**Background**

A consumer brand in pool care wants to add a cordless robotic pool cleaner to its range and have it made under contract. Its customers own private pools. They now vacuum by hand, or use corded robots whose cables tangle. The machine must clean the floor and the walls on its own.

**Goals**

- Clean a pool of up to 120 m² and 2 m deep, floor and walls, in a 2-hour run on one charge.
- Find its way without help, turning away from the walls it meets.
- Draw at least 14 m³/h of water, hold back grains of 0.2 mm, and store at least 4 litres of dirt.
- Let the owner empty the dirt without tools.
- Weigh no more than 11.5 kg drained, so that one person can carry it.

**Constraints**

- Volume: 20,000 a year.
- Factory price: at most EUR 250, without charger.
- Size: at most 500 mm high in use. It must store on a 520 x 520 mm shelf space.
- Lifting: the owner pulls it out of the pool full of water, with 210 N at the grip. In storage, someone may lean on the grip with 200 N.
- Environment: chlorinated water of 15 to 35 °C, and full sun beside the pool.
- Sealing: IP68 at 2 m.
- Power: rated at no more than 130 W at 29.4 V.
- Charging: it must accept the brand's existing charger, 29.4 V and 2 A, with an A-coded M12 plug.
- Safety: a 12 mm test finger must not reach the pump through the water outlet. No motor may run while the machine is out of the water.

**Design reasoning**

**What two hours and 120 m² ask for**

A pool of 15 x 8 m, 2 m deep, has 120 m² of floor and 92 m² of wall. Rollers 100 mm across at 32 rpm travel 10 m/min. With 300 mm of brush width they sweep 3 m²/min, or 360 m² in two hours. That is 1.7 times the whole surface, which leaves room for a path that overlaps.

The flow of 14 m³/h is 3.9 l/s. Two floor slots of 148 x 13 mm take it in at 1.0 m/s.

The load cases are the 210 N lift, 200 N on the folded grip, a stone that jams a roller, and 0.2 bar of water outside the dry parts.

**Light enough in water to stay on a wall**

Magnets find no steel behind tiles, and suction cups leak at the joints, so the pump's own jet has to press the machine on the wall. At 14 m³/h through an annulus of 3,760 mm², the thrust is 1,000 x 0.0039² / 0.00376 = 4 N. A machine that weighs 9 N in water would slide down.

I therefore add 0.61 litre of closed-cell foam, which lifts 6 N less its own weight, and aim at about 3 N. The foam goes on the drive side, to balance the gear motor. Even so, the brushes need a friction coefficient near 0.75 at that flow, apart from any suction under the floor.

**One drive motor that also steers**

The obvious layout has a gear motor on each side. The second one adds 0.9 kg, which takes 10.4 kg to 11.3 kg before its seals and extra foam. It also adds a shaft seal set and a motor bridge. The price aim decides against it.

Instead, each roller is split into two halves. The motor's belt drives both right halves. Forward, a sprung ratchet in the rear roller takes its left half along, a second belt takes the front left half, and the machine runs straight. In reverse that ratchet clicks and another holds the left belt still, so the machine skids round its left halves. I estimate 12 degrees a second. The cost is that it can't back up in a straight line.

**Getting torque through the belts**

A toothed belt from the top pulley straight to both rollers would wrap that pulley by only 39 degrees, two teeth. An idler on each side raises this to 140 degrees, seven teeth. The idlers turn on eccentrics, which set the belt to 80 N.

The centre of the belt lies 3 mm beyond the hub, so an axle's two bushes carry 240 and 80 N. Over six axles that makes about 1,880 N. With a wet friction of 0.1 on 15.6 mm journals, it takes 1,880 x 0.1 x 0.0078 = 1.5 N m. The four idlers carry 97 N each on a 10 mm radius. At a friction of 0.15 they take 4 x 97 x 0.15 x 0.010 = 0.6 N m, and 8 N of pull at the brushes takes 0.4 N m. The need is about 2.5 N m before the drag of seals and ratchet, and the motor is rated at 3.

The controller holds the motor at 4.8 N m. On a pitch radius of 30.2 mm that is a pull of 159 N, which just empties the slack strand of its 80 N.

The axles' journals are acetal in UHMW-PE bushes, which need no grease and don't corrode.

**Water path and dirt**

A bag under the floor would be cheap, but the owner would have to turn over a 10 kg machine to empty it. I put two baskets under hinged lids instead. A button frees each lid, a spring lifts it, and the basket comes out upward.

Water rises through a channel and a soft flap into each basket, and leaves through 180 micron mesh. Above the step in its outer wall a basket holds 59 x 109 x 292 mm = 1.9 litres, and about 0.4 litre below.

The pump stands in the middle. This is a large flow at a small head, so I use a propeller. Its 45 mm pitch at 2,800 rpm would move 28 m³/h without slip, twice the need. The outlet grille has 20 slanted vanes and a ring, so its gaps stay under 7 mm wide.

Air leaves through four 4 mm holes in the bridge. Left open, they would give unfiltered water 4 x 12.6 = 50 mm² of way round the mesh, so each has a soft flap on top, which air lifts and suction shuts. For the same reason the holes that guide the latch stems are blind: 2 mm of the chassis' end wall closes them toward the basket.

**One dry box**

Separately sealed motors would need wet cables and glands. One box of glass-filled PP holds both motors, board and battery, and only two shafts leave it. Each shaft passes two lip seals in a stainless carrier.

The cover squeezes a 3 mm cord by 0.7 mm, or 23%. Outside pressure closes the joint further. From inside, a relief valve opens at 0.3 bar, which puts 0.03 MPa x 279 x 81 mm = 680 N on 18 screws, or 38 N each.

The charger fixes seven cells in series. Three in parallel, of 3.0 Ah each, give 9.0 Ah and 233 Wh. Two electrodes on the box keep both motors off while they are dry.

**A grip that finds the hand**

The handle's crossbar is a sealed float, so the grip stands up in water. It swings 85 degrees each way and folds for storage.

In the lift each arm carries 105 N, 35 mm outside its support. That is 3.7 N m on a splined stub 20.4 mm across its roots with a 10 mm bore, or about 5 MPa in ASA. Folded, 200 N at 0.25 m gives 25 N m for each of two acetal stops, which land on blocks of the side frames. The same 25 N m twists the stub. Counted on its root circle alone, that is 25,000 x 10.2 / 16,020 = 16 MPa of shear. A stub 16.5 mm across its roots would take 33 MPa, more than the 0.58 x 47 = 27 MPa or so at which ASA yields in shear.

**Moulds that work twice**

At 20,000 a year nearly every structural piece is injection moulded. That asks for even walls of about 2.5 to 3 mm, draft of 0.6 to 1 degree on most faces, and hollow bosses. The handle's stubs need 5 to 7 mm for their strength, so they cool slowly, and whether they come out without voids is to be tested.

To meet the price, the two ends and the two sides share tools: lids, baskets, latch decks, side frames, side covers and float halves each need one mould. The large pieces in the sun are ASA, which resists UV. Hidden structure is mostly ABS. The seal carriers are turned, since their bores and threads must be true. Mesh and side foam are die-cut. Motors, pack, belts, bushes, shaft seals, switch and socket are bought.

**Assembly, cables and service**

The box is built and leak-tested on the bench. All leads stay inside it and plug into the board, and the battery lead has a loop so that the cover can come away.

The chassis gets its side frames and latches, then the box, bridge, baskets, lids and shell. Rollers, belts and side covers follow, and the handle is last.

The drive coupling's jaws stand upright for service. With the baskets, the bridge and four foot screws out, the whole motor unit lifts through the top.

**Verdicts, and where it is weak**

- Coverage: to be tested. On paper it sweeps 360 m² for 212 m². Holding on the wall: to be tested. If the brushes grip at less than 0.75, it needs more foam or a stronger jet.
- Two hours: to be tested. At both motors' rated currents, 4.1 A, the pack lasts 9.0 / 4.1 = 2.2 hours. Cells of 2.6 Ah would give 7.8 / 4.1 = 1.9 hours. I expect the pump to need less than its rated speed, but can't count on it. The 3.0 Ah cells cost more, and take at least 9.0 / 2 = 4.5 hours to charge. What ageing takes from the run is to be tested too.
- Turning unaided: to be tested.
- Flow: to be tested. Grain size: missed at the top axles, round their hubs and at the bridge's ledges. The mesh is 0.18 mm, and the air and stem holes are shut against suction. But a top axle has 16 - 15.6 = 0.4 mm of play in its bushes, so a grain of 0.2 mm can slip past it. The frame's hub round that axle leaves (25 - 24.55) / 2 = 0.22 mm in its hole in the chassis wall, which lets such a grain by too. At each end of the bridge's two ledges, a gap of about 1 x 2 mm is open beside the chassis wall. A soft wiper that adds little drag has still to be worked out for these two axles, and so have seals for the hubs and the ledges' ends. The model has none of them. Whether all the air still gets out past the flaps, and how much grit slips through these gaps, is to be tested. Dirt: met, 2 x (1.9 + 0.4) less 0.1 for the tops of the inlet recesses, which reach above the step, is about 4.5 litres brim-full, against 4.
- Emptying without tools: met, since button, lid and basket all work by hand.
- Mass: not shown yet. The model states 10.4 kg against 11.5, but its pieces, leads and trapped water have still to be added up.
- Size: met. It is 470 mm wide over the arms, about 470 mm long when folded and about 451 mm high. The limits are 520, 520 and 500 mm.
- Lift: to be tested over the whole path. Leaning on the folded grip: to be tested. On paper the stubs take 16 MPa in twist, of the 27 MPa or so at which ASA yields in shear. The notches at the spline roots, long load and heat in the sun have still to be worked into that.
- Water and sun: to be tested. The large exposed skins are ASA. The two latch buttons are UV-stabilised acetal, since the plain grade would age sooner. The latch, lifter and ratchet springs are 316, since 304 may pit in chlorinated water.
- IP68: to be tested.
- Rating: met, 4.1 A x 29.4 V = 121 W, against 130. Short peaks go higher.
- Charger: met in voltage, 7 x 4.2 = 29.4 V, and in the A-coded socket, good for 4 A. The plug's pin layout has to be asked of the brand. Test finger: met at the outlet, with gaps under 7 mm against 12. Dry lock-out: provided, to be tested.
- Price: not costed. Quotes have to show whether it keeps to EUR 250. The single drive motor and the shared moulds serve it.

Three more margins are thin. If bush friction is 0.15, the drive needs 3.2 N m and runs above its rating, which calls for a stronger gear motor. At a jam the slack strand has no tension left, so the belt might jump, and the controller's torque limit must come down. With a clogged mesh, I estimate that suction draws a lid's hook back 1.6 mm of its 1.8 mm bite, so whether the lid stays shut is to be tested. With 0.2 mm left, the hook needs a deeper bite first.

design.py (build123d, millimetres) builds the pieces and their assembly, and ends with product, the parts list, where each made piece names the folder of its shop programs. Its other words: bodies: what moves as one, the first standing still; joins: how the copies of a body hold; joints: a tree, each at 0 in the pose drawn; flexible: thin and springy; stops: copies that meet at the end of a range; couples: gears, screws, belts and cables; followers: pushed along until they touch; rolls: how it runs on the floor; springs: their two ends; cables: drawn only; order: each copy with the way it comes from, and how far; show: about six seconds of the product at work; along: threaded on before the wire is fixed; limbs: a latch, tab or flap that bends as part of its piece; yearly: how many are made in a year; spec: the ratings, loads, sizes and flows of such a product; drives: what moves each axis. Part 1 of 4:

FILE: design.py
"""Cordless robotic pool cleaner. X runs along the rollers, Y is the travel, Z is up."""
import math
from functools import cache

from build123d import *


CUT, KEEP = Mode.SUBTRACT, Mode.INTERSECT
DRAFT, FINE_DRAFT = 1, 0.6
WALL, THIN_WALL, RIB = 3, 2.5, 1.8
FAR = 260  # beyond every face of the body

# Thread-forming screws and their bosses
SCREW_D, SCREW_L, AXLE_SCREW_L, SCREW_PILOT, SCREW_CLEAR, BOSS_D = 4.2, 19, 60, 3.35, 4.6, 8.6
SMALL_D, SMALL_L, SMALL_PILOT, SMALL_BOSS_D = 3.5, 13, 2.8, 7

# Shell: height, half width, half length, bow of the sides, bow of the ends, corner radius
SHELL_ROWS = [(86, 208, 191, 8, 11, 41), (135, 203, 188, 8, 12, 41), (180, 195, 182, 8, 12, 38), (230, 183, 168, 6, 11, 33)]
SHELL_Z, RIM_Z, CROWN_R, RIM_ROUND = 86, 226, 620, 2.5
ARCH_HALF, ARCH_Z, ARCH_R, ARCH_FOOT_R = 154, 138, 22, 11
PIVOT_Z, PIVOT_HOLE_D = 189, 27.5
SHELL_SCREW_Z, SHELL_SEAT_X, SHELL_PAD_X, SHELL_RECESS_D = 217, 184, 181, 9
SHELL_BOSS_X, SHELL_BOSS_Y = 179, 100

# Lids
LID_PLAN, LID_GAP = (175, 167, 5, 10, 28), 1.2
LID_EDGE_Y, LID_Z, LID_CROWN, LID_SKIRT_Z, LID_ROUND, LID_OPEN = 19, 232.5, 1, 222.5, 3, 95
OUTLET_NOTCH_R, LID_NOTCH_X, LID_NOTCH_W, LID_NOTCH_DEEP, LID_STEP_W = 38, 108, 11, 11, 22
HINGE_X, HINGE_Y, HINGE_Z, HINGE_R, KNUCKLE_W, EAR_W, HINGE_PLAY = 150, 23, 219.5, 3.5, 14, 4.5, 0.4
LID_FRAME_Y, LID_VENT_W, LID_VENT_Z = (55, 133), 8, 224
PIN_D, HINGE_PIN_L, PIN_RIDGE_D = 3, 24, 3.2
CATCH_W, CATCH_Z, CATCH_H, CATCH_BAR, HOOK_W, HOOK_BITE = 36, 198, 5, 2.5, 26, 1.8

# Latch
BUTTON_W, BUTTON_H, BUTTON_Z, BUTTON_R, BUTTON_BOW, BUTTON_TRAVEL = 40, 36, 176, 11, 1.2, 5
BUTTON_FACE_Y, BUTTON_LEAN, BUTTON_ROUND, WINDOW_GAP = 183.4, 11.5, 1.5, 0.35
WING_SPAN, WING_L, WING_PLAY, RAIL_X = 50, 12, 0.15, 23
BUTTON_BACK_Y, STEM_Z, STEM_D, STEM_END_Y, STEM_BOSS_Y, SPRING_SEAT_Y = 161, 164, 6, 136.8, 139.5, 157
LATCH_SPRING = (9.5, 0.8)  # outside and wire
DECK_Z, DECK_X, DECK_BOSS_X, DECK_BOSS_Y = 178, 166, 91, 147
DECK_RIB_Y, DECK_RIB_H = 155, 7
DECK_SHELF_Y, DECK_SHELF_NOTCH_D = 153.5, 24  # the tub's shelf under each deck
LIFTER_Y, LIFTER_D, LIFTER_TOP, LIFTER_TRAVEL, LIFTER_STEM_D, LIFTER_WALL = 147.5, 16, 201.5, 5, 7, 1.6
LIFTER_RIM_Z, LIFTER_CEILING = DECK_Z + THIN_WALL + 1, LIFTER_TOP - 7
LIFTER_SPRING = (12.2, 0.8)  # outside and wire

# Rollers
ROLLER_Y, AXLE_Z, BRUSH_R, BRUSH_END, BAND_W, BAND_R = 158, 50, 50, 150, 24, 49.5
FINS, FIN_ROOT, FIN_TIP, FIN_PARTS = 18, 2.4, 1, 6
SLIT_W, SLIT_R = 1.6, 40
BRISTLES, BRISTLE_D, BRISTLE_R = 18, 2.6, 48
TUBE_D, TUBE_WALL, KEYS, KEY_W, KEY_DEEP, PLUG_DEEP, TUBE_DRAFT = 54, 3, 3, 6, 2.5, 18, 0.55
HALF_X = BAND_W / 2 + 1  # each roller is two halves, which part beside the band
TUBE_X = HALF_X + WALL
CENTRE_TUBE_D, CENTRE_TUBE_WALL, CENTRE_SHAFT_L, CENTRE_SHAFT_X, SOCKET_END = 15.88, 1.5, 85, -24, 58  # 5/8 inch tube, ground to a journal's size

# Steering. One sprung ratchet dog is a freewheel between the rear roller's halves, a second is a backstop under the left top pulley.
# Forward, the right halves drive the left ones and the robot runs straight. In reverse the freewheel clicks and the backstop holds
# the left halves still, so the robot turns about them, by some 12 degrees a second
RATCHET_TEETH, RATCHET_IN, RATCHET_OUT, RATCHET_H, RATCHET_L, RATCHET_LASH = 12, 15.5, 21, 2, 7, 0.5
DOG_AF, DOG_PLAY, DOG_ROOM, DOG_TRAVEL, DOG_SPRING = 25, 0.5, 23, 2.5, (38.5, 2)  # room: from the spring's seat to the ratchet's floor
DOG_SPRING_L = DOG_ROOM - RATCHET_H - WALL

# Bearings and shaft ends, measured along X
RING_R, RING_X, FRAME_X, FRAME_RIM_X = 30, 159, 172, 164
BUSH_D, BUSH_OD, BUSH_L, BUSH_FLANGE_D, BUSH_FLANGE_T, HUB_D, CRUSH = 16, 18, 12, 24, 1, 24.5, 0.1
BUSH_X, HUB_END = 160, 186  # a bush in each end of each hub
JOURNAL_D, COLLAR_D, COLLAR_X, AXLE_BORE, END_PLAY = 15.6, 20, 158.6, 8, 0.4
HEX_AF, HEX_PLAY, HEX_END = 13, 0.2, 197.3  # ends short of the pulley's flange, with room for the gate's stub
AXLE_X, HEX_X = COLLAR_X + 0.3, HUB_END + BUSH_FLANGE_T + END_PLAY

# Belt drive: T10 belts, 16 wide, on standard 19-tooth pulleys of 58.6 over the teeth
PITCH, TEETH, BELT_W, BELT_X, BELT_BACK, BELT_LAND = 10, 19, 16, 181, 1, 0.92
BELT_TOOTH = ((2.65, 0), (1.74, 2.5))  # half width and depth below the land
PITCH_R = TEETH * PITCH / (2 * math.pi)
PULLEY_X, PULLEY_END, PULLEY_FLANGE_R, CAP_T = 177, 198, 31, 2
DRIVE_Z, IDLER_Y, IDLER_Z, IDLER_R = 106, 66, 103.6, 30  # the least radius on a T10 belt's back
# Each idler runs on a serrated eccentric. From where they are drawn, the two of a belt give it 3 mm of slack or take up 6 mm
ECCENTRIC, ECCENTRIC_TURN, ECCENTRIC_D, ECCENTRIC_AF, ECCENTRIC_HEAD, SERRATIONS = 2, -15, 20, 24, 3.5, 24
POST_D, POST_X, POST_END = 11.6, 179.6, 199
FRAME_SCREWS, FRAME_SEAT_X = [(side * y, z) for y, z in ((36, 136), (86, 44)) for side in (-1, 1)], 178
WEB_Z, WEB_TIES, WEB_T, WEB_END, WEB_GAP, WEB_ROUND = (30, 40, AXLE_Z, 60), (108, 124), 2.8, 198, 1.5, 1  # a frame's webs, inside the belt's loop
HUB_RIB_Y, HUB_RIB_Z, DRIVER_HOLE_D = 9, (24, 152), 10

# Side covers
COVER_X, COVER_LIP_X, COVER_END_X, COVER_TOP_Z, COVER_ROUND = 219, 197.5, 203, 146, 3
COVER_END, COVER_END_R, COVER_SHOULDER = (155, 52), 35, (102, 135)
COVER_STEP_Z, COVER_CREASE_Z, COVER_BEVEL_Z, COVER_LEAN, COVER_BOW_R, COVER_BEVEL = 72, 98, 127, 4.5, 6000, 33
COVER_SCREW_X, COVER_SCREW_Y, COVER_SHELF_Z, COVER_TONGUE_W, COVER_TONGUE_H = 209.5, 60, 26, 40, 3.4
STRUT_W, STRUT_H, STRUT_END, PROP_Y, PROP_Z, PROP_END = 9.6, 18, 214.5, 112, 108, 214  # what the frames hold out to the covers

# Buoyancy foam
TRIM_T, TRIM_Y, TRIM_TOP_Y, TRIM_Z, TRIM_KNEE_Z, TRIM_TOP_Z, TRIM_NOTCH = 12, 183, 125, 22, 68, 99, (13, 49)
BUOY_L, BUOY_W, BUOY_Z = 126, 37, 139

# Handle
HANDLE_LEAN, HANDLE_SWING = 2, 85
ARM_L, ARM_R, ARM_MID, ARM_IN_X, ARM_OUT_X, ARM_CROWN_R, ARM_ROUND = 213, 23, 25.5, 207, 235, 75, 3.5
ARM_SNAPS, SNAP_W, SNAP_X, SNAP_BARB, LEDGE, HOOK_ROOT_X = (24, 105), 8, 217, 0.8, 3.5, 228.8
TOP_SNAP, TOP_SNAP_WALL = 187, 8  # a third pair of hooks, whose windows lie behind the float
ARM_SEATS = (8, 45, 85, 125, 160, 186, 213)  # ribs under the cover's edge
STUB_D, STUB_END, SPLINES, PIVOT_HUB_END = 23.5, 176, (8, 4.2, 1.5), 180  # splines: number, width, depth
STOP_X, STOP_END, STOP_HUB_D, STOP_FLANGE_D, STOP_R, STOP_W, STOP_BLOCK = 163.2, 185.5, 28.5, 32, 29, 20, (7.4, 18.4)
STOP_FACE_X = FRAME_X - WALL - 0.6
BOLT_L, BOLT_HEAD_X, VENT_D, VENT_UP = 60, 225, 4, 228
TENON_UP, TENON_W, TENON_H, TENON_END = 212, 24, 36, 186
# Float: distance from the middle, underside and top above the pivot, half thickness
FLOAT_ROWS = [(0, 233, 262, 21), (47, 231, 261, 22), (72, 216, 260, 25), (94, 197, 258, 28), (118, 189, 256, 28), (155, 184, 252, 28), (196, 179, 246, 28)]
FLOAT_END, FLOAT_BEVEL, FLOAT_STATIONS, BULKHEAD_X, FLOAT_PIN_X = 203, 6, 12, 177.6, 135
LAP_H, LAP_GAP, NUT_LEDGE = 2.5, 0.1, 4.7

# Chassis tub
FLOOR_Z, TUB_X, TUB_Y, TUB_DRAFT, TUB_TOP, TUB_ARCH_R = 16, 160.5, 132.5, 0.75, 211.5, 55
CHEEK_X, CHEEK_Y, CHEEK_Z, CHEEK_T = 158.5, 166, 84, 3.6
INLET_X, INLET_Y, INLET_OUT_Y, INLET_Z = 74, 84.5, 116, 100.5
INLET_MOUTH, LIP_PRESS = (2 * INLET_X + 1.8, INLET_OUT_Y - INLET_Y + 1.8), 0.4
GUIDE_X, GUIDE_Z, GUIDE_PLAY = 100, (90, 185), 0.8
FLAP_L, FLAP_W, FLAP_T, SLOT_L, SLOT_W, SLOT_OFF, STUD_PITCH, STUD_D = 146, 33, 1.5, 136, 19, 16.5, 55, 4
DRAIN_STUD_Y, INLET_STUD_Y, FLAP_OPEN = 72, 112, 60

# Bridge
BRIDGE_X, BRIDGE_Y, BRIDGE_SKIRT_X, BRIDGE_SCREW_X, BRIDGE_SCREW_Y, LEDGE_Y = 162.5, 51, 159, 168.5, 40, 57
GRILLE_D, GRILLE_Z, GRILLE_H, GRILLE_HUB_D, GRILLE_RING_D, GRILLE_VANES = 72, 198, 5, 22, 57, 20
BRIDGE_Z, LID_STOP_Z = TUB_TOP + THIN_WALL, 215.2
BRIDGE_SEAMS, BRIDGE_SEAM_L = (46, 50), 30
BRIDGE_VENTS, BRIDGE_RIB_Y, BRIDGE_RIB_END = (120, 38), 26, 140
AIR_FLAP, AIR_STUD_X = (21, 10, 0.6), BRIDGE_VENTS[0] + 12  # flap: length, width, thickness

# Filter baskets
BASKET_RIM_X, BASKET_RIM_Y, BASKET_X, BASKET_WALL, BASKET_SLOPE, BASKET_Z, BASKET_TAPER, BASKET_R = 162, (52, 138), 150, 2, 6, 38, 2, 9
BASKET_IN, BASKET_OUT, BASKET_STEP = ((59, 215), (62, BASKET_Z)), ((127, 215), (120, 98)), (97, 68)
RECESS_X, RECESS_Y, RECESS_Z, RECESS_LEAD = 79, 80, 104, (9, 4, 9)  # lead-in: along, across, high
MESH_T, MESH_LAP, BAR_W, LOW_PANE_X, LOW_PANE_Z = 0.3, 3, 8, (89, 131), (47, 109)
MESH_INSET = BASKET_WALL - MESH_T  # the mesh lies flush with the inside

# Motor unit
BOX_X, BOX_Y, BOX_Z, BOX_TOP, BOX_WALL, BOX_R, BOX_FLANGE, BOX_BOSS_H = 141, 42, 29.5, 150, 3.5, 11, 13, 19
BASE_Z, CORD_D, GROOVE_W, GROOVE_DEEP = 24, 3, 4.2, 2.3
BOX_SCREWS = [(x, side * 49.5) for x in range(-120, 121, 40) for side in (-1, 1)] + [(side * 148.5, y) for side in (-1, 1) for y in (-22, 22)]
BOX_NOTCH_X, BOX_NOTCH_W = 145, 34
BOX_FEET = [(a * 146, b * 47) for a in (-1, 1) for b in (-1, 1)]
BLOCK_X, BLOCK_L, BLOCK_Z, TURRET_W, TURRET_Z, SWITCH_X, SOCKET_X = 86, 72, 166, 44, 210, 70, 103
SWITCH_D, SWITCH_TRAVEL, SOCKET_D, WELL_X, WELL_L, WELL_W = 19, 2, 16, (SWITCH_X + SOCKET_X) / 2, SOCKET_X - SWITCH_X + 26, 26
ELECTRODES, ELECTRODE_L, TAG_T, TAG_EYE, VALVE_AT, VALVE_D, VALVE_NUT_T = [(-96, 20), (-72, 20)], 10, 0.3, 12.25, (-114, -10), 12, 3
DRIVE_SEAT_X, CARRIER_D, CARRIER_T, NECK_D, NECK_L, NECK_PITCH, NECK_RELIEF = 136, 56, 6, 22, 9, 1.5, (19.7, 2.4)
CARRIER_NUT_T, SWITCH_NUT_T, SOCKET_NUT_T = 4, 2.5, 3
SHAFT_D, SEAL_D, SEAL_W, SPIGOT_D, SPIGOT_H, MOTOR_PCD, SHAFT_HOLE_D = 8, 16, 5, 22, 2, 44, 9
MOTOR_HOLE_D, MOTOR_SINK_D, SEAT_D, SEAT_RAISED = 4.5, 9.2, 33, 0.3
SEAL_SEAT = CARRIER_T + NECK_L - 2 * SEAL_W - 0.6
ORING_BORE, ORING_CORD, ORING_GROOVE = 25, 2, (12.2, 15, 1.5)  # groove: inner and outer radius, depth
GEARBOX_W, GEARBOX_L, DRIVE_L, DRIVE_SHAFT_L, CROSS_PIN_L = 60, 40, 92, 22.5, 16
TONGUE_L, TONGUE_W, TONGUE_T, TONGUE_PLAY, TONGUE_FLOAT = 22, 18, 6, 0.3, 0.8
JAW_L, JAW_T, JAW_END_X, FORK_X, FORK_T = 25, 4.2, 147, 153.6, 4
CROSS_PIN_AT = DRIVE_SHAFT_L - TONGUE_T / 2
PUMP_D, PUMP_L, PUMP_SHAFT_L, PUMP_FLAT, PUMP_FLAT_L = 57, 72, 46, 7, 17
IMPELLER_D, IMPELLER_HUB_D, IMPELLER_H, BLADES, BLADE_SPAN, BLADE_PITCH, BLADE_T = 68, 14, 17, 3, 96, 45, 2.2
DUCT_D, DUCT_Z, DUCT_POST = 70.5, 171, 31
BATTERY, CLAMP_X, CLAMP_Y, CLAMP_T, CLAMP_L, CLAMP_W, CLAMP_R = (204, 68, 38), 109, 20, 1.5, 34, 56, 4
PAD_L, PAD_W, PAD_R, PAD_T, PAD_SQUEEZE = 16, 52, 2, 3, 1
BOARD_X, BOARD_Z, BOARD_L, BOARD_W, BOARD_T, BOARD_HOLE_D = -84, 130, 94, 68, 1.6, 3.8
BOARD_PLUGS = {"J1": (6, 26), "J2": (22, 16), "J3": (40, 16.75), "J4": (-11.75, 26), "J5": (39, -12), "J7": (22, -29), "J8": (0, -29)}
PLUG_H, SMALL_PLUG_H = 14, 8
BOARD_HOLES = [(a * 41.5, b * 28.5) for a in (-1, 1) for b in (-1, 1)]


def tan(degrees):
    return math.tan(math.radians(degrees))


def polar(r, degrees):
    return r * math.cos(math.radians(degrees)), r * math.sin(math.radians(degrees))


def both(x, y):
    """The four mirror images of a place."""
    return [(a * x, b * y) for a in (-1, 1) for b in (-1, 1)]


class Peg(BasePartObject):
    """A round boss, pin or cored hole: d across at z0, narrower by its draft at z1."""

    def __init__(self, d, z0, z1, draft=DRAFT, mode=Mode.ADD):
        h, foot = abs(z1 - z0), Plane((0, 0, z0), x_dir=(1, 0, 0), z_dir=(0, 0, z1 - z0))
        super().__init__(Solid.make_cone(d / 2, d / 2 - h * tan(draft), h, foot) if draft else Solid.make_cylinder(d / 2, h, foot), mode=mode)


class Pad(BasePartObject):
    """A block, rib or pocket: w by h with corners r at z0, narrower by its draft at z1."""

    def __init__(self, w, h, z0, z1, r=0, draft=DRAFT, mode=Mode.ADD):
        super().__init__(prism(rounded(w, h, r), z0, z1, draft), mode=mode)


def rounded(w, h, r):
    with BuildSketch(mode=Mode.PRIVATE) as sketch:
        RectangleRounded(w, h, r) if r else Rectangle(w, h)
    return sketch.sketch


def prism(outline, z0, z1, angle=DRAFT):
    """An outline drawn out from z0 to z1, where it is narrower by its draft."""
    foot = Plane((0, 0, z0), z_dir=(0, 0, z1 - z0))
    with BuildPart(mode=Mode.PRIVATE) as solid:
        extrude(Pos(0, 0, z0) * outline, amount=abs(z1 - z0), dir=foot.z_dir)
        if angle:
            draft(solid.faces() - solid.faces().filter_by(Plane.XY), foot, angle)
    return solid.part


def figure(points, plane=Plane.XY):
    """A sketch with straight sides."""
    with BuildSketch(plane) as sketch:
        Polygon(*points, align=None)
    return sketch.sketch


def lathe(*points):
    """Half a section (radius, height), to revolve about Z."""
    return figure(points, Plane.XZ)


def plan(a, b, side_bow, end_bow, r, inset=0):
    """A rounded rectangle with bowed sides, 2a by 2b."""
    a, b = a - inset, b - inset
    x, y = a - side_bow, b - end_bow
    with BuildSketch() as sketch:
        with BuildLine():
            ThreePointArc((x, -y), (a, 0), (x, y))
            ThreePointArc((x, y), (0, b), (-x, y))
            ThreePointArc((-x, y), (-a, 0), (-x, -y))
            ThreePointArc((-x, -y), (0, -b), (x, -y))
        make_face()
        fillet(sketch.vertices(), r - inset)
    return sketch.sketch


def under_crown(z):
    """All that lies under the curve of the top, which is z high in the middle."""
    with BuildPart() as room:
        with BuildSketch(Plane.YZ):
            with Locations((0, RIM_Z - CROWN_R)):
                Circle(CROWN_R + z - RIM_Z)
            Rectangle(2 * FAR, 2 * FAR, mode=KEEP)
        extrude(amount=FAR, both=True)
    return room.part


def rim_z(y):
    """The height of the sloping plane on which a basket's rim lies."""
    return TUB_TOP - (abs(y) - BASKET_RIM_Y[0]) * tan(BASKET_SLOPE)


def under_rims(lift=0):
    """All that lies under the two baskets' rims."""
    y = BASKET_RIM_Y[0]
    with BuildPart() as room:
        extrude(figure([(-FAR, 0), (FAR, 0), (FAR, rim_z(FAR) + lift), (y, TUB_TOP + lift), (-y, TUB_TOP + lift), (-FAR, rim_z(FAR) + lift)], Plane.YZ), amount=FAR, both=True)
    return room.part


# ---------------------------------------------------------------- Shell and side covers

@cache
def shell_body(inset=0):
    with BuildPart() as body:
        loft([Pos(0, 0, z - (inset if z == SHELL_Z else 0)) * plan(*row, inset) for z, *row in SHELL_ROWS])
        add(under_crown(RIM_Z - inset), mode=KEEP)
        if not inset:
            fillet(body.faces().filter_by(GeomType.CYLINDER).edges(), RIM_ROUND)
    return body.part


def cover_outline(inset=0):
    """A side cover seen along X: round over the pulleys, with slopes up to a bowed top."""
    r, (y, z) = COVER_END_R - inset, (COVER_SHOULDER[0] - inset * 0.4, COVER_SHOULDER[1] - inset * 1.1)
    end, level = COVER_END
    u, v = polar(r, math.degrees(math.atan2(z - level, y - end) - math.acos(r / math.hypot(y - end, z - level))))
    low = level - r
    with BuildSketch() as sketch:
        with BuildLine():
            Line((-end, low), (end, low))
            ThreePointArc((end, low), (end + r, level), (end + u, level + v))
            Line((end + u, level + v), (y, z))
            ThreePointArc((y, z), (0, COVER_TOP_Z - inset), (-y, z))
            Line((-y, z), (-end - u, level + v))
            ThreePointArc((-end - u, level + v), (-end - r, level), (-end, low))
        make_face()
        fillet(sketch.vertices().group_by(Axis.Y)[-1], 40 - inset)
    return sketch.sketch


def shell_skirt_cuts():
    """The two roller arches, and the two bays in which the side covers lie."""
    foot = ARCH_HALF + (ARCH_Z - SHELL_Z) * tan(3)
    half = [(foot + 20, SHELL_Z - 10), (foot + 20, SHELL_Z), (foot, SHELL_Z), (ARCH_HALF, ARCH_Z)]
    with BuildPart() as cuts:
        with BuildSketch(Plane.XZ) as arch:
            Polygon(*half, *[(-x, z) for x, z in half[::-1]], align=None)
            fillet(arch.vertices().group_by(Axis.Y)[-1], ARCH_R)
            fillet([v for v in arch.vertices() if abs(abs(v.X) - foot) < 0.01], ARCH_FOOT_R)
        extrude(amount=FAR, both=True)
        for side in (-1, 1):
            extrude(Plane.YZ.offset(side * (COVER_LIP_X - 6)) * cover_outline(-0.8), amount=FAR - COVER_LIP_X, dir=(side, 0, 0))
    return cuts.part


def button_outline(inset=0):
    return Pos(0, BUTTON_Z) * plan(BUTTON_W / 2, BUTTON_H / 2, BUTTON_BOW, BUTTON_BOW, BUTTON_R, inset)


def shell_window():
    """The window of the rear button."""
    with BuildPart() as window:
        extrude(Plane.XZ.offset(-LID_PLAN[1] - 3) * button_outline(-WINDOW_GAP), amount=FAR - LID_PLAN[1], dir=(0, 1, 0))
    return window.part


def shell_side_holes():
    """The holes of the right side: one for the handle's stub, and a counterbored one for a screw."""
    with BuildPart() as holes:
        with Locations(Location(Plane.YZ) * Pos(0, PIVOT_Z)):
            Peg(PIVOT_HOLE_D + 1.5, FAR, SHELL_SEAT_X + 1, FINE_DRAFT)
        with Locations(Location(Plane.YZ) * Pos(0, SHELL_SCREW_Z)):
            Peg(SHELL_RECESS_D, FAR, SHELL_SEAT_X, 0)
            Peg(SCREW_CLEAR, FAR, SHELL_PAD_X - 1, 0)
    return holes.part


def make_shell():
    with BuildPart() as inside:  # bosses and pads
        for x, y in both(SHELL_BOSS_X, SHELL_BOSS_Y):
            with Locations((x, y)):
                Peg(BOSS_D + 0.6, RIM_Z, DECK_Z, FINE_DRAFT)
            with Locations((x + math.copysign(10, x), y)):
                Pad(20, RIB + 0.8, RIM_Z, DECK_Z + 2, draft=FINE_DRAFT)
        with Locations((-SHELL_PAD_X - 6, 0), (SHELL_PAD_X + 6, 0)):
            Pad(12.4, 14, RIM_Z, SHELL_SCREW_Z - 6.5, draft=FINE_DRAFT)
    with BuildPart() as shell:
        add(shell_body())
        add(shell_body(WALL).cut(inside.part), mode=CUT)
        extrude(Pos(0, 0, CATCH_Z - 4) * plan(*LID_PLAN, -LID_GAP), amount=FAR - CATCH_Z, mode=CUT)
        add(shell_skirt_cuts(), mode=CUT)
        with PolarLocations(0, 2):
            add(shell_window(), mode=CUT)
            add(shell_side_holes(), mode=CUT)
        with Locations(*both(SHELL_BOSS_X, SHELL_BOSS_Y)):
            Peg(SCREW_PILOT, DECK_Z, DECK_Z + 36.5, FINE_DRAFT, CUT)
    return shell.part


@cache
def cover_body(inset=0):
    """Flat below a bowed crease, leaning in above it, and bevelled along the top."""
    face_x = COVER_X - inset
    bevel_x = face_x - (COVER_BEVEL_Z - COVER_CREASE_Z) * tan(COVER_LEAN) - inset * 0.2
    with BuildPart() as body:
        extrude(Pos(0, 0, COVER_LIP_X - inset) * cover_outline(inset), amount=COVER_X - COVER_LIP_X, taper=3)
        with BuildSketch(Location((0, COVER_CREASE_Z, face_x), (90 - COVER_LEAN, 0, 0))):
            with BuildLine():
                sag = FAR ** 2 / (2 * COVER_BOW_R)
                ThreePointArc((-FAR, -sag), (0, 0), (FAR, -sag))
                Polyline((FAR, -sag), (FAR, 30), (-FAR, 30), (-FAR, -sag))
            make_face()
        extrude(amount=100, both=True, mode=CUT)
        extrude(figure([(COVER_BEVEL_Z - 10, bevel_x + 10 * tan(COVER_BEVEL)), (COVER_BEVEL_Z + 30, bevel_x - 30 * tan(COVER_BEVEL)), (COVER_BEVEL_Z + 30, FAR)], Plane.YZ), amount=FAR, both=True, mode=CUT)
        fillet(max(body.faces().filter_by(lambda f: 0.5 < f.normal_at().Z < 0.9).edges(), key=lambda e: e.length), 8 - inset)
        if not inset:
            rim = [e for f in body.faces() if 0 < f.normal_at().Z < 0.1 for e in f.edges()]
            fillet([e for e in set(rim) if rim.count(e) == 1 and e.center().Z > COVER_LIP_X + 1], COVER_ROUND)
    return body.part


def cover_step():
    """The rim is short round the pulleys and underneath."""
    with BuildPart() as step:
        extrude(figure([(0, 0), (COVER_STEP_Z + COVER_END_X * tan(3), 0), (COVER_STEP_Z, COVER_END_X), (0, COVER_END_X)], Plane.YZ), amount=FAR, both=True)
    return step.part


def cover_screw_holes():
    """Two screws come up through the rim, and bear under a shelf."""
    with BuildPart() as holes:
        with Locations(*[Pos(side * COVER_SCREW_Y, 0, COVER_SCREW_X) * Rot(-90, 0, 0) for side in (-1, 1)]):
            Peg(SHELL_RECESS_D, -FAR, COVER_SHELF_Z - 2, 0)
            Peg(SCREW_CLEAR, 0, COVER_SHELF_Z + 1, 0)
    return holes.part


def make_side_cover():
    """It hooks behind the shell at the top, swings in, and is screwed from beneath."""
    low = COVER_END[1] - COVER_END_R + 1.2
    with BuildPart() as shelves:
        with Locations(*[(side * COVER_SCREW_Y, (low + COVER_SHELF_Z) / 2) for side in (-1, 1)]):
            Pad(20, COVER_SHELF_Z - low + 0.1, COVER_X - 2, COVER_END_X, draft=FINE_DRAFT)
            Pad(16, COVER_SHELF_Z - low - 3.8, COVER_END_X, COVER_X, draft=FINE_DRAFT, mode=CUT)
    with BuildPart() as cover:
        add(cover_body())
        add([cover_body(THIN_WALL), cover_step()], mode=CUT)
        add(shelves.part)
        with Locations((0, COVER_TOP_Z + (COVER_TONGUE_H - THIN_WALL) / 2)):  # the tongue
            Pad(COVER_TONGUE_W, COVER_TONGUE_H + THIN_WALL, COVER_LIP_X, COVER_LIP_X - THIN_WALL, 1)
        add(cover_screw_holes(), mode=CUT)
    return cover.part


def trim_outline():
    """The trim float's corners, each with its radius. Two notches clear the frame's struts."""
    near, far, deep = COVER_SCREW_Y - TRIM_NOTCH[0], COVER_SCREW_Y + TRIM_NOTCH[0], TRIM_NOTCH[1]
    half = [(near, TRIM_Z, 3), (near, deep, 4), (far, deep, 4), (far, TRIM_Z, 3), (TRIM_Y, TRIM_Z, 29), (TRIM_Y, TRIM_KNEE_Z, 12), (TRIM_TOP_Y, TRIM_TOP_Z, 12)]
    return half + [(-y, z, r) for y, z, r in half[::-1]]


def make_trim_float():
    """Closed-cell foam in the drive side's cover. With the two blocks, the robot weighs about 3 N in water and lies level, so the jet holds it on a wall."""
    with BuildPart() as pad:  # its upper corners bend 1.5 mm with the cover's lean; drawn flat
        with BuildSketch() as sketch:
            Polygon(*[corner[:2] for corner in trim_outline()], align=None)
            for y, z, r in trim_outline():
                fillet(sketch.vertices().sort_by_distance((y, z))[0], r)
        extrude(amount=TRIM_T)
    return pad.part


def make_buoyancy_block():
    """Closed-cell foam under a latch deck, on the drive side. It lies on the tub's end wall, round a boss, and under the shelf and the deck's rib."""
    wall = TUB_Y - (DECK_Z - BUOY_Z) * tan(TUB_DRAFT)
    with BuildPart() as block:
        with Locations((0, wall + BUOY_W / 2)):
            Pad(BUOY_L, BUOY_W, BUOY_Z, DECK_Z - 0.5, 4)
        with Locations((0, wall)):
            Pad(BOSS_D + 2, 2 * (DECK_BOSS_Y - wall) + BOSS_D + 2, DECK_Z, DECK_Z - 23, 3, mode=CUT)
            Pad(2 * BUOY_L, 2 * (DECK_RIB_Y - wall), DECK_Z, DECK_Z - WALL - 0.5, mode=CUT)
        with Locations((0, DECK_RIB_Y)):
            Pad(2 * BUOY_L, 6, DECK_Z, DECK_Z - DECK_RIB_H - 0.5, mode=CUT)
    return block.part


# ---------------------------------------------------------------- Lids and latches

def lid_outline(inset=0):
    with BuildSketch() as sketch:
        add(plan(*LID_PLAN, inset))
        with Locations((0, LID_EDGE_Y + inset)):
            Rectangle(2 * FAR, FAR, align=(Align.CENTER, Align.MIN), mode=KEEP)
        Circle(OUTLET_NOTCH_R + inset, mode=CUT)
        fillet([v for v in sketch.vertices() if v.Y < LID_EDGE_Y + inset + 0.1 and abs(v.X) > HINGE_X], 5 - inset)
        fillet([v for v in sketch.vertices() if v.Y < LID_EDGE_Y + inset + 0.1 and abs(v.X) < LID_NOTCH_X], 8 + inset)
    return sketch.sketch


@cache
def lid_body(inset=0):
    """The lid follows the curve of the shell, and is crowned across."""
    axis_z, top = RIM_Z - CROWN_R, LID_Z - inset
    edge = top - LID_CROWN * (FAR / LID_PLAN[0]) ** 2
    with BuildPart() as body:
        extrude(Pos(0, 0, CATCH_Z) * lid_outline(inset), amount=50, taper=DRAFT)
        with BuildSketch(Plane.XZ):
            with BuildLine():
                ThreePointArc((-FAR, edge), (0, top), (FAR, edge))
                Polyline((FAR, edge), (FAR, top - 80), (-FAR, top - 80), (-FAR, edge))
            make_face()
        revolve(axis=Axis((0, 0, axis_z), (-1, 0, 0)), revolution_arc=20, mode=KEEP)
        if not inset:
            fillet(max((f for f in body.faces() if f.normal_at().Z > 0.5), key=lambda f: f.area).edges(), LID_ROUND)
    return body.part


def lid_notches(grow=0):
    """Two notches in the hinge edge, each with a step beside it."""
    with BuildPart() as notches:
        for side in (-1, 1):
            with Locations((side * LID_NOTCH_X, LID_EDGE_Y)):
                Pad(LID_NOTCH_W + 2 * grow, 2 * (LID_NOTCH_DEEP + grow), LID_Z + 2, HINGE_Z - 2, 1 + grow)
            with Locations((side * (LID_NOTCH_X - LID_STEP_W / 2 - 2), LID_EDGE_Y)):
                Pad(LID_STEP_W + 2 * grow, 2 * (5 + grow), LID_Z + 2, LID_Z - 5 - grow, 1 + grow)
    return notches.part


def knuckle_notches():
    with BuildPart() as notches:
        with Locations((-HINGE_X, LID_EDGE_Y), (HINGE_X, LID_EDGE_Y)):
            Pad(KNUCKLE_W + 2 * HINGE_PLAY, 12, HINGE_Z, HINGE_Z + HINGE_R + 2, draft=3)
    return notches.part


def lid_pin_hole():
    """The hole through the two ears on the right."""
    with BuildPart() as hole:
        with Locations(Location(Plane.YZ) * Pos(HINGE_Y, HINGE_Z)):
            Peg(PIN_D + 0.25, FAR, HINGE_X - HINGE_PIN_L / 2 - 1, 0)
            Peg(PIN_D + 1.1, HINGE_X + HINGE_PIN_L / 2, HINGE_X + HINGE_PIN_L / 2 - 0.5, 45)
            Peg(PIN_D + 1.1, FAR, HINGE_X + HINGE_PIN_L / 2, 0)
    return hole.part


def lid_vents():
    """Two air ways along the lid's ceiling, from inside its frame out through the notches of the hinge edge."""
    with BuildPart() as vents:
        with Locations((-LID_NOTCH_X, 0), (LID_NOTCH_X, 0)):
            Pad(LID_VENT_W, 2 * (LID_FRAME_Y[0] + 2), LID_VENT_Z, LID_Z, draft=0)
        add(lid_body(THIN_WALL), mode=KEEP)
        with Locations((-LID_NOTCH_X, 0), (LID_NOTCH_X, 0)):
            Pad(LID_VENT_W, 2 * (LID_EDGE_Y + LID_NOTCH_DEEP - 3), LID_VENT_Z, LID_Z - THIN_WALL, draft=0)
    return vents.part


def lid_catch_window():
    with BuildPart() as window:
        with Locations(Location(Plane.XZ) * Pos(0, CATCH_Z + CATCH_H / 2)):
            Pad(HOOK_W + 2, CATCH_H, -FAR, THIN_WALL + 2 - LID_PLAN[1], draft=0)
    return window.part


def hinge_lug(root_z, x0, x1):
    """A lug with a round end about the hinge line, standing on or hanging from root_z."""
    way, flare = math.copysign(1, root_z - HINGE_Z), abs(root_z - HINGE_Z) * tan(2)
    with BuildPart() as lug:
        with BuildSketch(Plane.YZ.offset(x0)):
            with Locations((HINGE_Y, HINGE_Z)):
                Circle(HINGE_R - 0.1)
                Polygon((0.1 - HINGE_R, 0), (HINGE_R - 0.1, 0), (HINGE_R + flare, root_z - HINGE_Z), (-HINGE_R - flare * (way < 0) + 0.6 * (way > 0), root_z - HINGE_Z), align=None)
        extrude(amount=x1 - x0)
        with Locations(((x0 + x1) / 2, HINGE_Y)):
            Pad(x1 - x0, 20, root_z, HINGE_Z - way * 5, draft=FINE_DRAFT, mode=KEEP)
    return lug.part


def make_lid():
    near, far = LID_FRAME_Y
    ears = [x + side * (KNUCKLE_W / 2 + HINGE_PLAY + EAR_W / 2 + 0.1) for x in (-HINGE_X, HINGE_X) for side in (-1, 1)]
    with BuildPart() as ribs:  # a frame that closes on the basket's rim, a web behind each ear, and a foot for the lifter
        with Locations((0, (near + far) / 2)):
            Pad(2 * BASKET_X + 10, far - near + 2.2, LID_Z, DECK_Z + 20, 6, FINE_DRAFT)
            Pad(2 * BASKET_X + 7, far - near - 0.8, DECK_Z + 20, LID_Z, 4.5, FINE_DRAFT, CUT)
        add(under_rims(BASKET_WALL), mode=CUT)
        with Locations(*[(x, HINGE_Y + 14.3) for x in ears]):
            Pad(RIB + 0.3, 24, LID_Z, HINGE_Z, draft=FINE_DRAFT)
        with Locations((0, LIFTER_Y)):
            Peg(LIFTER_D - 0.4, LID_Z, LIFTER_TOP, FINE_DRAFT)
            Peg(LIFTER_D - 4.2, LIFTER_TOP, LID_Z, FINE_DRAFT, CUT)
        add(lid_body(1), mode=KEEP)
    with BuildPart() as lid:
        add(lid_body())
        add(lid_body(THIN_WALL).cut(lid_notches(THIN_WALL)), mode=CUT)
        add(lid_notches(), mode=CUT)
        add(under_crown(LID_SKIRT_Z), mode=CUT)
        add(ribs.part)
        with Locations((0, LID_PLAN[1] - 1.6)):  # the tab that the hook catches
            Pad(CATCH_W, 2.4, CATCH_Z + CATCH_H + 2, CATCH_Z - CATCH_BAR, draft=FINE_DRAFT)
        add([lid_catch_window(), lid_vents()], mode=CUT)
        add(knuckle_notches(), mode=CUT)
        for x in ears:
            add(hinge_lug(LID_Z - 3, x - EAR_W / 2, x + EAR_W / 2))
        add([lid_pin_hole(), mirror(lid_pin_hole(), Plane.YZ, mode=Mode.PRIVATE)], mode=CUT)
    return lid.part


# ---------------------------------------------------------------- Handle

def arm_outline(inset=0):
    """An arm seen along X, with its pivot at the origin."""
    r, mid = ARM_R - inset, ARM_MID - inset
    u, v = polar(r, -2 * math.degrees(math.atan(2 * (ARM_MID - ARM_R) / ARM_L)))
    with BuildSketch() as sketch:
        with BuildLine():
            ThreePointArc((-u, v), (0, -r), (u, v))
            ThreePointArc((u, v), (mid, ARM_L / 2), (u, ARM_L - v))
            ThreePointArc((u, ARM_L - v), (0, ARM_L + r), (-u, ARM_L - v))
            ThreePointArc((-u, ARM_L - v), (-mid, ARM_L / 2), (-u, v))
        make_face()
    return sketch.sketch


def arm_crown(x, way=1):
    """The round bar whose side is the crown of the arm's outer (way 1) or inner face (way -1), at x in the middle."""
    centre = (ARM_OUT_X if way > 0 else ARM_IN_X) - way * ARM_CROWN_R
    with BuildPart() as bar:
        with Locations((0, ARM_L / 2, centre)):
            Cylinder(abs(x - centre), 2 * ARM_L, rotation=(90, 0, 0))
    return bar.part


@cache
def arm_body(inset=0):
    with BuildPart() as body:
        extrude(Plane((0, 0, ARM_OUT_X + 1), x_dir=(-1, 0, 0), z_dir=(0, 0, -1)) * arm_outline(inset), amount=40, taper=1.5)
        add(arm_crown(ARM_IN_X + inset, -1), mode=KEEP)
        fillet(body.faces().sort_by(Axis.Z)[0].edges(), ARM_ROUND - inset)
        if not inset:
            add(arm_crown(ARM_OUT_X), mode=KEEP)
    return body.part


def arm_wall(up):
    """How far the arm's inner wall stands from its middle, at a height above the pivot."""
    return ARM_MID - THIN_WALL - (ARM_MID - ARM_R) * (2 * up / ARM_L - 1) ** 2 - (ARM_OUT_X + 1 - SNAP_X) * tan(1.5)


def snap_places():
    return [(side, wall, up) for wall, up in (*[(arm_wall(up), up) for up in ARM_SNAPS], (TOP_SNAP_WALL, TOP_SNAP)) for side in (-1, 1)]


def snap_windows():
    with BuildPart() as windows:
        for side, wall, up in snap_places():
            loft([Pos(side * (wall + 0.2 - w / 2), up, x) * rounded(w, h, 0) for w, h, x in ((LEDGE + 2, SNAP_W + 2, ARM_IN_X - 2), (LEDGE + 1.2, SNAP_W + 0.6, SNAP_X))], ruled=True)
    return windows.part


def make_handle_arm():
    shoulder, tip, r = STOP_END + 0.5, STUB_END, STUB_D / 2
    with BuildPart() as seats:
        with Locations(*[(side * arm_wall(up), up) for up in ARM_SEATS for side in (-1, 1)]):
            Pad(6, RIB, ARM_IN_X, ARM_OUT_X, draft=FINE_DRAFT)
        with Locations((0, WALL - ARM_R), (0, ARM_L + ARM_R - WALL)):
            Pad(RIB, 6, ARM_IN_X, ARM_OUT_X, draft=FINE_DRAFT)
        add(arm_crown(ARM_OUT_X - THIN_WALL), mode=KEEP)
    with BuildPart() as arm:
        add(arm_body())
        add(arm_body(THIN_WALL).cut(seats.part), mode=CUT)
        # The stub, whose splined end goes into the handle stop
        revolve(lathe((0, shoulder), (r, shoulder), (r + 0.25, ARM_IN_X - 1), (r + 1.5, ARM_IN_X + 0.5), (r + 1.5, ARM_IN_X + 2), (0, ARM_IN_X + 2)), Axis.Z)
        add(prism(keyed(STUB_D - 0.1, 0, SPLINES), shoulder, tip, FINE_DRAFT))
        revolve(lathe((0, tip - 1), (3.3, tip - 1), (3.3, tip + WALL), (4.8, tip + WALL), (5, shoulder + WALL), (6.8, shoulder + WALL + 2), (7.1, ARM_IN_X + 5), (0, ARM_IN_X + 5)), Axis.Z, mode=CUT)
        with Locations((0, TENON_UP)):
            Pad(TENON_W, TENON_H, ARM_IN_X + 2, TENON_END, 6, FINE_DRAFT)
            Pad(TENON_W - 2 * THIN_WALL, TENON_H - 2 * THIN_WALL, ARM_IN_X + 5, TENON_END + THIN_WALL, 3.5, FINE_DRAFT, CUT)
            Peg(5.5, TENON_END, TENON_END + THIN_WALL, 0, CUT)
        with Locations(*[(side * (TOP_SNAP_WALL + 1.1), TOP_SNAP) for side in (-1, 1)]):
            Pad(2.6, SNAP_W + 3, ARM_IN_X + 2, SNAP_X + 2.2, draft=FINE_DRAFT)
        for side, wall, up in snap_places():  # ledges for the cover's hooks, moulded through windows
            with Locations((side * (wall + 0.5 - LEDGE / 2), up)):
                Pad(LEDGE + 1, SNAP_W, SNAP_X, SNAP_X + 2.2)
        add(snap_windows(), mode=CUT)
    return arm.part


def make_handle_stop():
    """The handle's journal, put through the frame from behind. Its lever ends the swing: 200 N on the folded float puts 16 MPa on it."""
    floor = STUB_END - WALL
    with BuildSketch() as lever:
        Rectangle(STOP_W, STOP_R, align=(Align.CENTER, Align.MAX))
        Circle(STOP_R, mode=KEEP)
        Circle(STOP_FLANGE_D / 2)
    with BuildPart() as stop:
        add(prism(lever.sketch, STOP_FACE_X, STOP_X, FINE_DRAFT))
        Peg(STOP_HUB_D, STOP_FACE_X, STOP_END, FINE_DRAFT)
        chamfer(stop.edges().sort_by(Axis.Z)[-1], 0.6)
        add(prism(keyed(STUB_D + 0.1, -0.12, SPLINES), STOP_END, STUB_END, FINE_DRAFT), mode=CUT)
        Peg(STUB_D + 1.7, STOP_END, STOP_END - 0.8, 45, CUT)
        Peg(STOP_HUB_D - 5.4, STOP_X, floor, mode=CUT)
        Peg(16.4, floor, STOP_X)
        add(hexagon(10.3, STOP_X, floor), mode=CUT)  # traps an M6 lock nut, 10 across flats
        Peg(6.5, floor, STUB_END, 0, CUT)
    return stop.part


def hook_face(wall):
    """The face of a snap hook that looks at the arm's ledge, from its root to its barb."""
    inner = wall - LEDGE - 0.15
    return [(inner, HOOK_ROOT_X), (inner - 0.15, SNAP_X - 0.1), (inner + SNAP_BARB, SNAP_X - 0.1)]

def make_arm_cover():
    with BuildPart() as hooks:
        for side, wall, up in snap_places():
            inner = wall - LEDGE - 0.15
            hook = [(wall - 0.3, ARM_OUT_X), (wall - 0.3, HOOK_ROOT_X), *hook_face(wall), (inner + SNAP_BARB, SNAP_X - 0.7), (inner - 0.5, SNAP_X - 3.5), (inner - 1.6, SNAP_X - 3.5), (inner - 2, ARM_OUT_X)]
            extrude(figure([(side * y, x) for y, x in hook], Plane.XZ.offset(-up)), amount=SNAP_W / 2, both=True)
        add([Pos(0, up) * prism(rounded(4 * ARM_R, SNAP_W - 1.4, 0), ARM_OUT_X, ARM_IN_X) for up in (*ARM_SNAPS, TOP_SNAP)], mode=KEEP)
    with BuildPart() as cover:
        extrude(Pos(0, 0, ARM_OUT_X - 8) * arm_outline(THIN_WALL + 0.45), amount=10)
        add(arm_crown(ARM_OUT_X - THIN_WALL), mode=CUT)
        Peg(17.6, ARM_OUT_X, ARM_IN_X + THIN_WALL + 0.3)  # the boss that the pivot bolt clamps
        Peg(12.4, ARM_IN_X, BOLT_HEAD_X - WALL, mode=CUT)
        add(hooks.part)
        add(arm_crown(ARM_OUT_X), mode=KEEP)
        with BuildSketch(Plane.XY.offset(BOLT_HEAD_X)):  # takes the head of the M6 pivot bolt, which is driven from here
            RegularPolygon(5.15, 6, major_radius=False, rotation=30)
        extrude(amount=12, taper=-DRAFT, mode=CUT)
        Peg(6.5, BOLT_HEAD_X, ARM_IN_X, 0, CUT)
        with Locations((0, VENT_UP)):
            Peg(VENT_D, ARM_OUT_X + 1, ARM_OUT_X - 5, 0, CUT)
    return cover.part


def float_row(x):
    """Underside, top and half thickness at x, on smooth curves through the rows."""
    rows = [(-FLOAT_ROWS[1][0], *FLOAT_ROWS[1][1:]), *FLOAT_ROWS]
    rates = [[(v - u) / (b[0] - a[0]) for u, v in zip(a, b)] for a, b in zip(rows, rows[1:])]
    slopes = [rates[0], *([2 * p * q / (p + q) if p * q > 0 else 0 for p, q in zip(a, b)] for a, b in zip(rates, rates[1:])), rates[-1]]
    k = max(i for i in range(len(rows) - 1) if rows[i][0] <= abs(x))
    h = rows[k + 1][0] - rows[k][0]
    t = (abs(x) - rows[k][0]) / h
    return [(1 + 2 * t) * (1 - t) ** 2 * a + t * (1 - t) ** 2 * h * p + t * t * (3 - 2 * t) * b + t * t * (t - 1) * h * q
            for a, b, p, q in zip(rows[k], rows[k + 1], slopes[k], slopes[k + 1])][1:]


def float_section(x, low, high, half, inset=0, lean=0):
    """Half the float's section: a bevel underneath, a full round on top. The seam lies on z = 0."""
    bevel, top_round = 3.5 + (high - low) * 0.12 - 0.5 * inset, 5 + (high - low) * 0.2 - 0.8 * inset
    low, high, half, seam = low + inset, high - inset, half - inset, -1 if inset else 0
    corners = [Vector(x - z * tan(lean), y, z) for y, z in ((low, seam), (low + 1.5, half - bevel), (low + bevel, half), (high - 2, half - 1), (high, seam))]
    with BuildLine() as section:
        last = corners[0]
        for before, corner, after, size in zip(corners, corners[1:], corners[2:], (2.5, 2.5, top_round)):
            start, end = corner + (before - corner).normalized() * size, corner + (after - corner).normalized() * size
            Line(last, start)
            Bezier(start, corner, end)
            last = end
        Polyline(last, corners[-1], corners[0])
    return Face(section.wire())


@cache
def float_body(inset=0):
    end, low, high, half = FLOAT_ROWS[-1]
    stations = [end * k / FLOAT_STATIONS for k in range(-FLOAT_STATIONS, FLOAT_STATIONS + 1)]
    bevel = FLOAT_BEVEL - 0.6 * inset
    with BuildPart() as body:
        loft([float_section(x, *float_row(x), inset) for x in stations])
        for side in (-1, 1):
            loft([float_section(side * end, low, high, half, inset), float_section(side * (FLOAT_END - inset), low + bevel, high - bevel, half - bevel, inset, side * DRAFT)], ruled=True)
    return body.part


def float_notches():
    """At each end: a window for the arm's tenon, a hole for its screw, and a vent for the pocket."""
    with BuildPart() as notches:
        for side in (-1, 1):
            with BuildSketch(Plane.YZ.offset(side * FLOAT_END)) as window:
                with Locations((TENON_UP, -1)):
                    Trapezoid(TENON_H + 1.2, TENON_W / 2 + 1.2, 87, align=(Align.CENTER, Align.MIN))
                fillet(window.vertices().group_by(Axis.Y)[-1], 5)
            extrude(amount=THIN_WALL + 1, both=True)
            with Locations((side * TENON_END, TENON_UP, 0)):
                Cylinder(2.75, 6, rotation=(0, 90, 0))
            with Locations((side * (TENON_END + 3), FLOAT_ROWS[-1][2], 0)):
                Cylinder(1.5, 12, rotation=(90, 0, 0))
    return notches.part


def seam_outline(inset, side):
    """One half of the dry chamber's outline in the seam, so far inside its skin."""
    cut = section(float_body(inset), Plane.XY)
    with BuildSketch() as sketch:
        add(cut)
        with Locations((side * (BULKHEAD_X - 0.2 - inset) / 2, 0)):
            Rectangle(BULKHEAD_X - 0.2 - inset, 4 * FAR, mode=KEEP)
    return sketch.sketch


def make_float_half():
    """Two of these make a sealed float with a flooded pocket at each end. Round the dry chamber, a lip on one half is solvent-cemented into a rebate in the other."""
    deep, socket, spigot = FLOAT_ROWS[-1][3], (-FLOAT_PIN_X, TENON_UP + 6), (FLOAT_PIN_X, TENON_UP + 6)
    with BuildPart() as walls:
        for side in (-1, 1):
            with Locations((side * (BULKHEAD_X - 1.5), TENON_UP)):
                Pad(WALL, 90, deep, 0, draft=FINE_DRAFT)
            with Locations((side * (TENON_END - 1.1), TENON_UP)):
                Pad(2.4, 90, deep, 0, draft=FINE_DRAFT)
            with Locations(*[(side * (BULKHEAD_X + 3), TENON_UP + way * 5.2) for way in (-1, 1)]):  # hold an M5 nut by its flats
                Pad(8, 2.4, deep, 0, draft=FINE_DRAFT)
            with Locations((side * (BULKHEAD_X + 3), TENON_UP)):  # and on the screw's axis
                Pad(8, 2.2, deep, NUT_LEDGE, draft=FINE_DRAFT)
    with BuildPart() as bosses:
        with Locations(socket):
            Peg(11.4, deep, 0, FINE_DRAFT)
        with Locations(spigot):
            Peg(8.4, deep, 0, FINE_DRAFT)
        add(float_body(THIN_WALL / 2), mode=KEEP)
    with BuildPart() as half:
        add(float_body())
        add(float_body(THIN_WALL).cut(walls.part), mode=CUT)
        extrude(seam_outline(THIN_WALL / 2 - LAP_GAP, -1), amount=LAP_H + LAP_GAP, dir=(0, 0, 1), mode=CUT)
        extrude(seam_outline(THIN_WALL / 2, 1) - seam_outline(THIN_WALL - LAP_GAP, 1), amount=LAP_H, dir=(0, 0, -1))
        add(bosses.part)
        with Locations(socket):
            Peg(7.45, 0, deep - 4, FINE_DRAFT, CUT)
        with Locations(spigot):  # finds the other half's socket
            Peg(7.2, 1, -4)
            Peg(4, -4, deep - 4, FINE_DRAFT, CUT)
        add(float_notches(), mode=CUT)
    return half.part


# ---------------------------------------------------------------- Rollers

def keyed(d, grow=0, keys=(KEYS, KEY_W, KEY_DEEP)):
    """A circle with keyways, the roller tube's three unless others are given; grow makes them wider."""
    count, width, deep = keys
    with BuildSketch() as sketch:
        Circle(d / 2)
        with PolarLocations(d / 2, count):
            Rectangle(2 * deep, width + 2 * grow, mode=CUT)
    return sketch.sketch


def make_brush_sleeve():
    root, start, length = TUBE_D / 2 + THIN_WALL, HALF_X, BRUSH_END - HALF_X
    with BuildPart() as row:
        extrude(figure([(root - 1, -FIN_ROOT / 2), (BRUSH_R, -FIN_TIP / 2), (BRUSH_R, FIN_TIP / 2), (root - 1, FIN_ROOT / 2)], Plane.XY.offset(start)), amount=length)
        with Locations(*[(BRUSH_R, 0, start + k * length / FIN_PARTS) for k in range(1, FIN_PARTS)]):
            Box(2 * (BRUSH_R - SLIT_R), 2 * FIN_ROOT, SLIT_W, mode=CUT)
        with Locations(*[Pos(0, 0, start + (k + 0.5) * length / BRISTLES) * Rot(0, 0, 180 / FINS) * Location(Plane.YZ) for k in range(BRISTLES)]):
            Peg(BRISTLE_D, root - 1, BRISTLE_R)
    with BuildPart() as sleeve:
        Peg(2 * root, start, BRUSH_END, 0)
        extrude(Pos(0, 0, start) * keyed(TUBE_D - 0.2, -0.1), amount=length, mode=CUT)
        with PolarLocations(0, FINS):
            add(row.part)
    return sleeve.part


def make_centre_band():
    half, hub = BAND_W / 2, TUBE_D / 2 + THIN_WALL
    side = [(BAND_R - 0.2, half), (BAND_R - 2.4, half), (BAND_R - 2.8, WALL / 2), (hub + 0.3, WALL / 2), (hub, half), (0, half)]
    with BuildPart() as band:
        revolve(lathe((BAND_R, 0), *side, *[(r, -z) for r, z in side[::-1]]), Axis.Z)
        extrude(keyed(TUBE_D - 0.2, -0.1), amount=half, both=True, mode=CUT)
    return band.part


def make_roller_tube():
    """Drafted from its middle, inside and out."""
    middle = (TUBE_X + BRUSH_END) / 2
    with BuildPart() as tube:
        for end in (TUBE_X, BRUSH_END):
            add(prism(keyed(TUBE_D + 0.8, -0.4), middle, end, TUBE_DRAFT))
            add(prism(keyed(TUBE_D - 2 * TUBE_WALL, TUBE_WALL), end, middle, TUBE_DRAFT), mode=CUT)
    return tube.part


def journal(start):
    """Half the section of the journal that runs in a hub's two bushes. It is a true cylinder, moulded between two slides."""
    r = JOURNAL_D / 2
    return [(r, start), (r, HEX_X - 0.2), (r - 0.2, HEX_X), (0, HEX_X)]


def seam_flats():
    """Two flats keep the seam of a journal's slides off its bushes."""
    with BuildPart() as flats:
        with PolarLocations(JOURNAL_D / 2 + 0.9, 2):
            Pad(2, 6, AXLE_X, HEX_X, draft=0)
    return flats.part


def hexagon(af, start, end):
    with BuildSketch(mode=Mode.PRIVATE) as sketch:
        RegularPolygon(af / 2, 6, major_radius=False)
    return prism(sketch.sketch, start, end, FINE_DRAFT)


def plug_cup(mouth, way):
    """The keyed cup by which a plug is glued into a roller tube; it runs from the tube's mouth along z (way 1) or against it."""
    bore, end = TUBE_D - 2 * TUBE_WALL, mouth + way * PLUG_DEEP
    with BuildPart() as cup:
        add(prism(keyed(bore - 0.1, TUBE_WALL + 0.15), mouth, end, FINE_DRAFT))
        add(prism(keyed(bore - 5, TUBE_WALL + 2.4), end, mouth, FINE_DRAFT), mode=CUT)
    return cup.part


def plug_ribs(mouth, way):
    """Six ribs from a plug's cup to the boss in its middle."""
    with BuildPart() as ribs:
        with PolarLocations(16.8, KEYS, 180 / KEYS):
            Pad(12, 2.4, mouth, mouth + way * (PLUG_DEEP - 1), draft=FINE_DRAFT)
        with PolarLocations(15.5, KEYS):
            Pad(9.4, 2.4, mouth, mouth + way * (PLUG_DEEP - 1), draft=FINE_DRAFT)
    return ribs.part


def ratchet():
    """A crown of saw teeth that stands on z = 0. Two of them, face to face, lock one way round and click the other."""
    with BuildPart() as tooth:
        extrude(figure([(0, 0), (RATCHET_L, 0), (0.8, RATCHET_H), (0, RATCHET_H)], Plane.YZ.offset(RATCHET_IN - 2)), amount=RATCHET_OUT, dir=(1, 0, 0))
        add(tube(2 * RATCHET_OUT, 2 * RATCHET_IN, RATCHET_H), mode=KEEP)
    with BuildPart() as crown:
        with PolarLocations(0, RATCHET_TEETH):
            add(tooth.part)
    return crown.part


DOG_SEAT = HALF_X - DOG_ROOM


def make_centre_hub():
    """The inner plug of a right half; z runs to the left. It carries the band, the centre shaft, and a hexagon for a dog to slide on."""
    top, rim = DOG_SEAT + HUB_END - FRAME_X, BAND_W / 2
    with BuildPart() as hub:
        add(prism(keyed(TUBE_D + 0.6), -TUBE_X, rim, FINE_DRAFT))
        add(prism(keyed(TUBE_D - 4.4, 2.2), rim, DOG_SEAT, FINE_DRAFT), mode=CUT)
        add(prism(keyed(TUBE_D - 2 * TUBE_WALL - 5.4, TUBE_WALL + 2.6), -TUBE_X, DOG_SEAT - WALL, FINE_DRAFT), mode=CUT)
        add([plug_cup(-TUBE_X, -1), hexagon(DOG_AF, DOG_SEAT, top)])
        with Locations((0, 0, WALL)):
            add(plug_ribs(-TUBE_X, -1))
        Peg(JOURNAL_D + 7, DOG_SEAT - WALL, CENTRE_SHAFT_X - WALL, FINE_DRAFT)
        Peg(JOURNAL_D + 0.6, top, CENTRE_SHAFT_X, 0.55, CUT)
        Peg(JOURNAL_D + 1.8, top, top - 0.8, 45, CUT)
    return hub.part


def make_centre_socket():
    """The inner plug of a left half. Its two bushes run on the centre shaft, and its face is the freewheel's ratchet."""
    with BuildPart() as socket:
        add(prism(keyed(TUBE_D - 0.2, 0.1), TUBE_X, HALF_X))
        add([plug_cup(TUBE_X, 1), plug_ribs(TUBE_X, 1)])
        Peg(HUB_D + 0.6, TUBE_X, SOCKET_END, FINE_DRAFT)
        with Locations(Pos(0, 0, HALF_X) * FLIP):
            add(ratchet())
        add([Pos(0, 0, HALF_X) * bush_seat(), Pos(0, 0, SOCKET_END) * FLIP * bush_seat()], mode=CUT)
        Peg(BUSH_D + 1.8, SOCKET_END, HALF_X, mode=CUT)
    return socket.part


def make_centre_shaft():
    return tube(JOURNAL_D, CENTRE_TUBE_D - 2 * CENTRE_TUBE_WALL, CENTRE_SHAFT_L)


def make_ratchet_dog():
    """Slides on a hexagon; its spring's seat lies on z = 0."""
    face = DOG_ROOM - RATCHET_H
    with BuildPart() as dog:
        Peg(2 * RATCHET_OUT + 0.2, DOG_SPRING_L, face)
        Peg(DOG_SPRING[0] - 2 * DOG_SPRING[1] - 0.8, DOG_SPRING_L, DOG_TRAVEL, FINE_DRAFT)
        add(hexagon(DOG_AF + DOG_PLAY, DOG_TRAVEL, face), mode=CUT)
        with Locations(Pos(0, 0, face) * Rot(0, 0, RATCHET_LASH)):
            add(ratchet())
    return dog.part
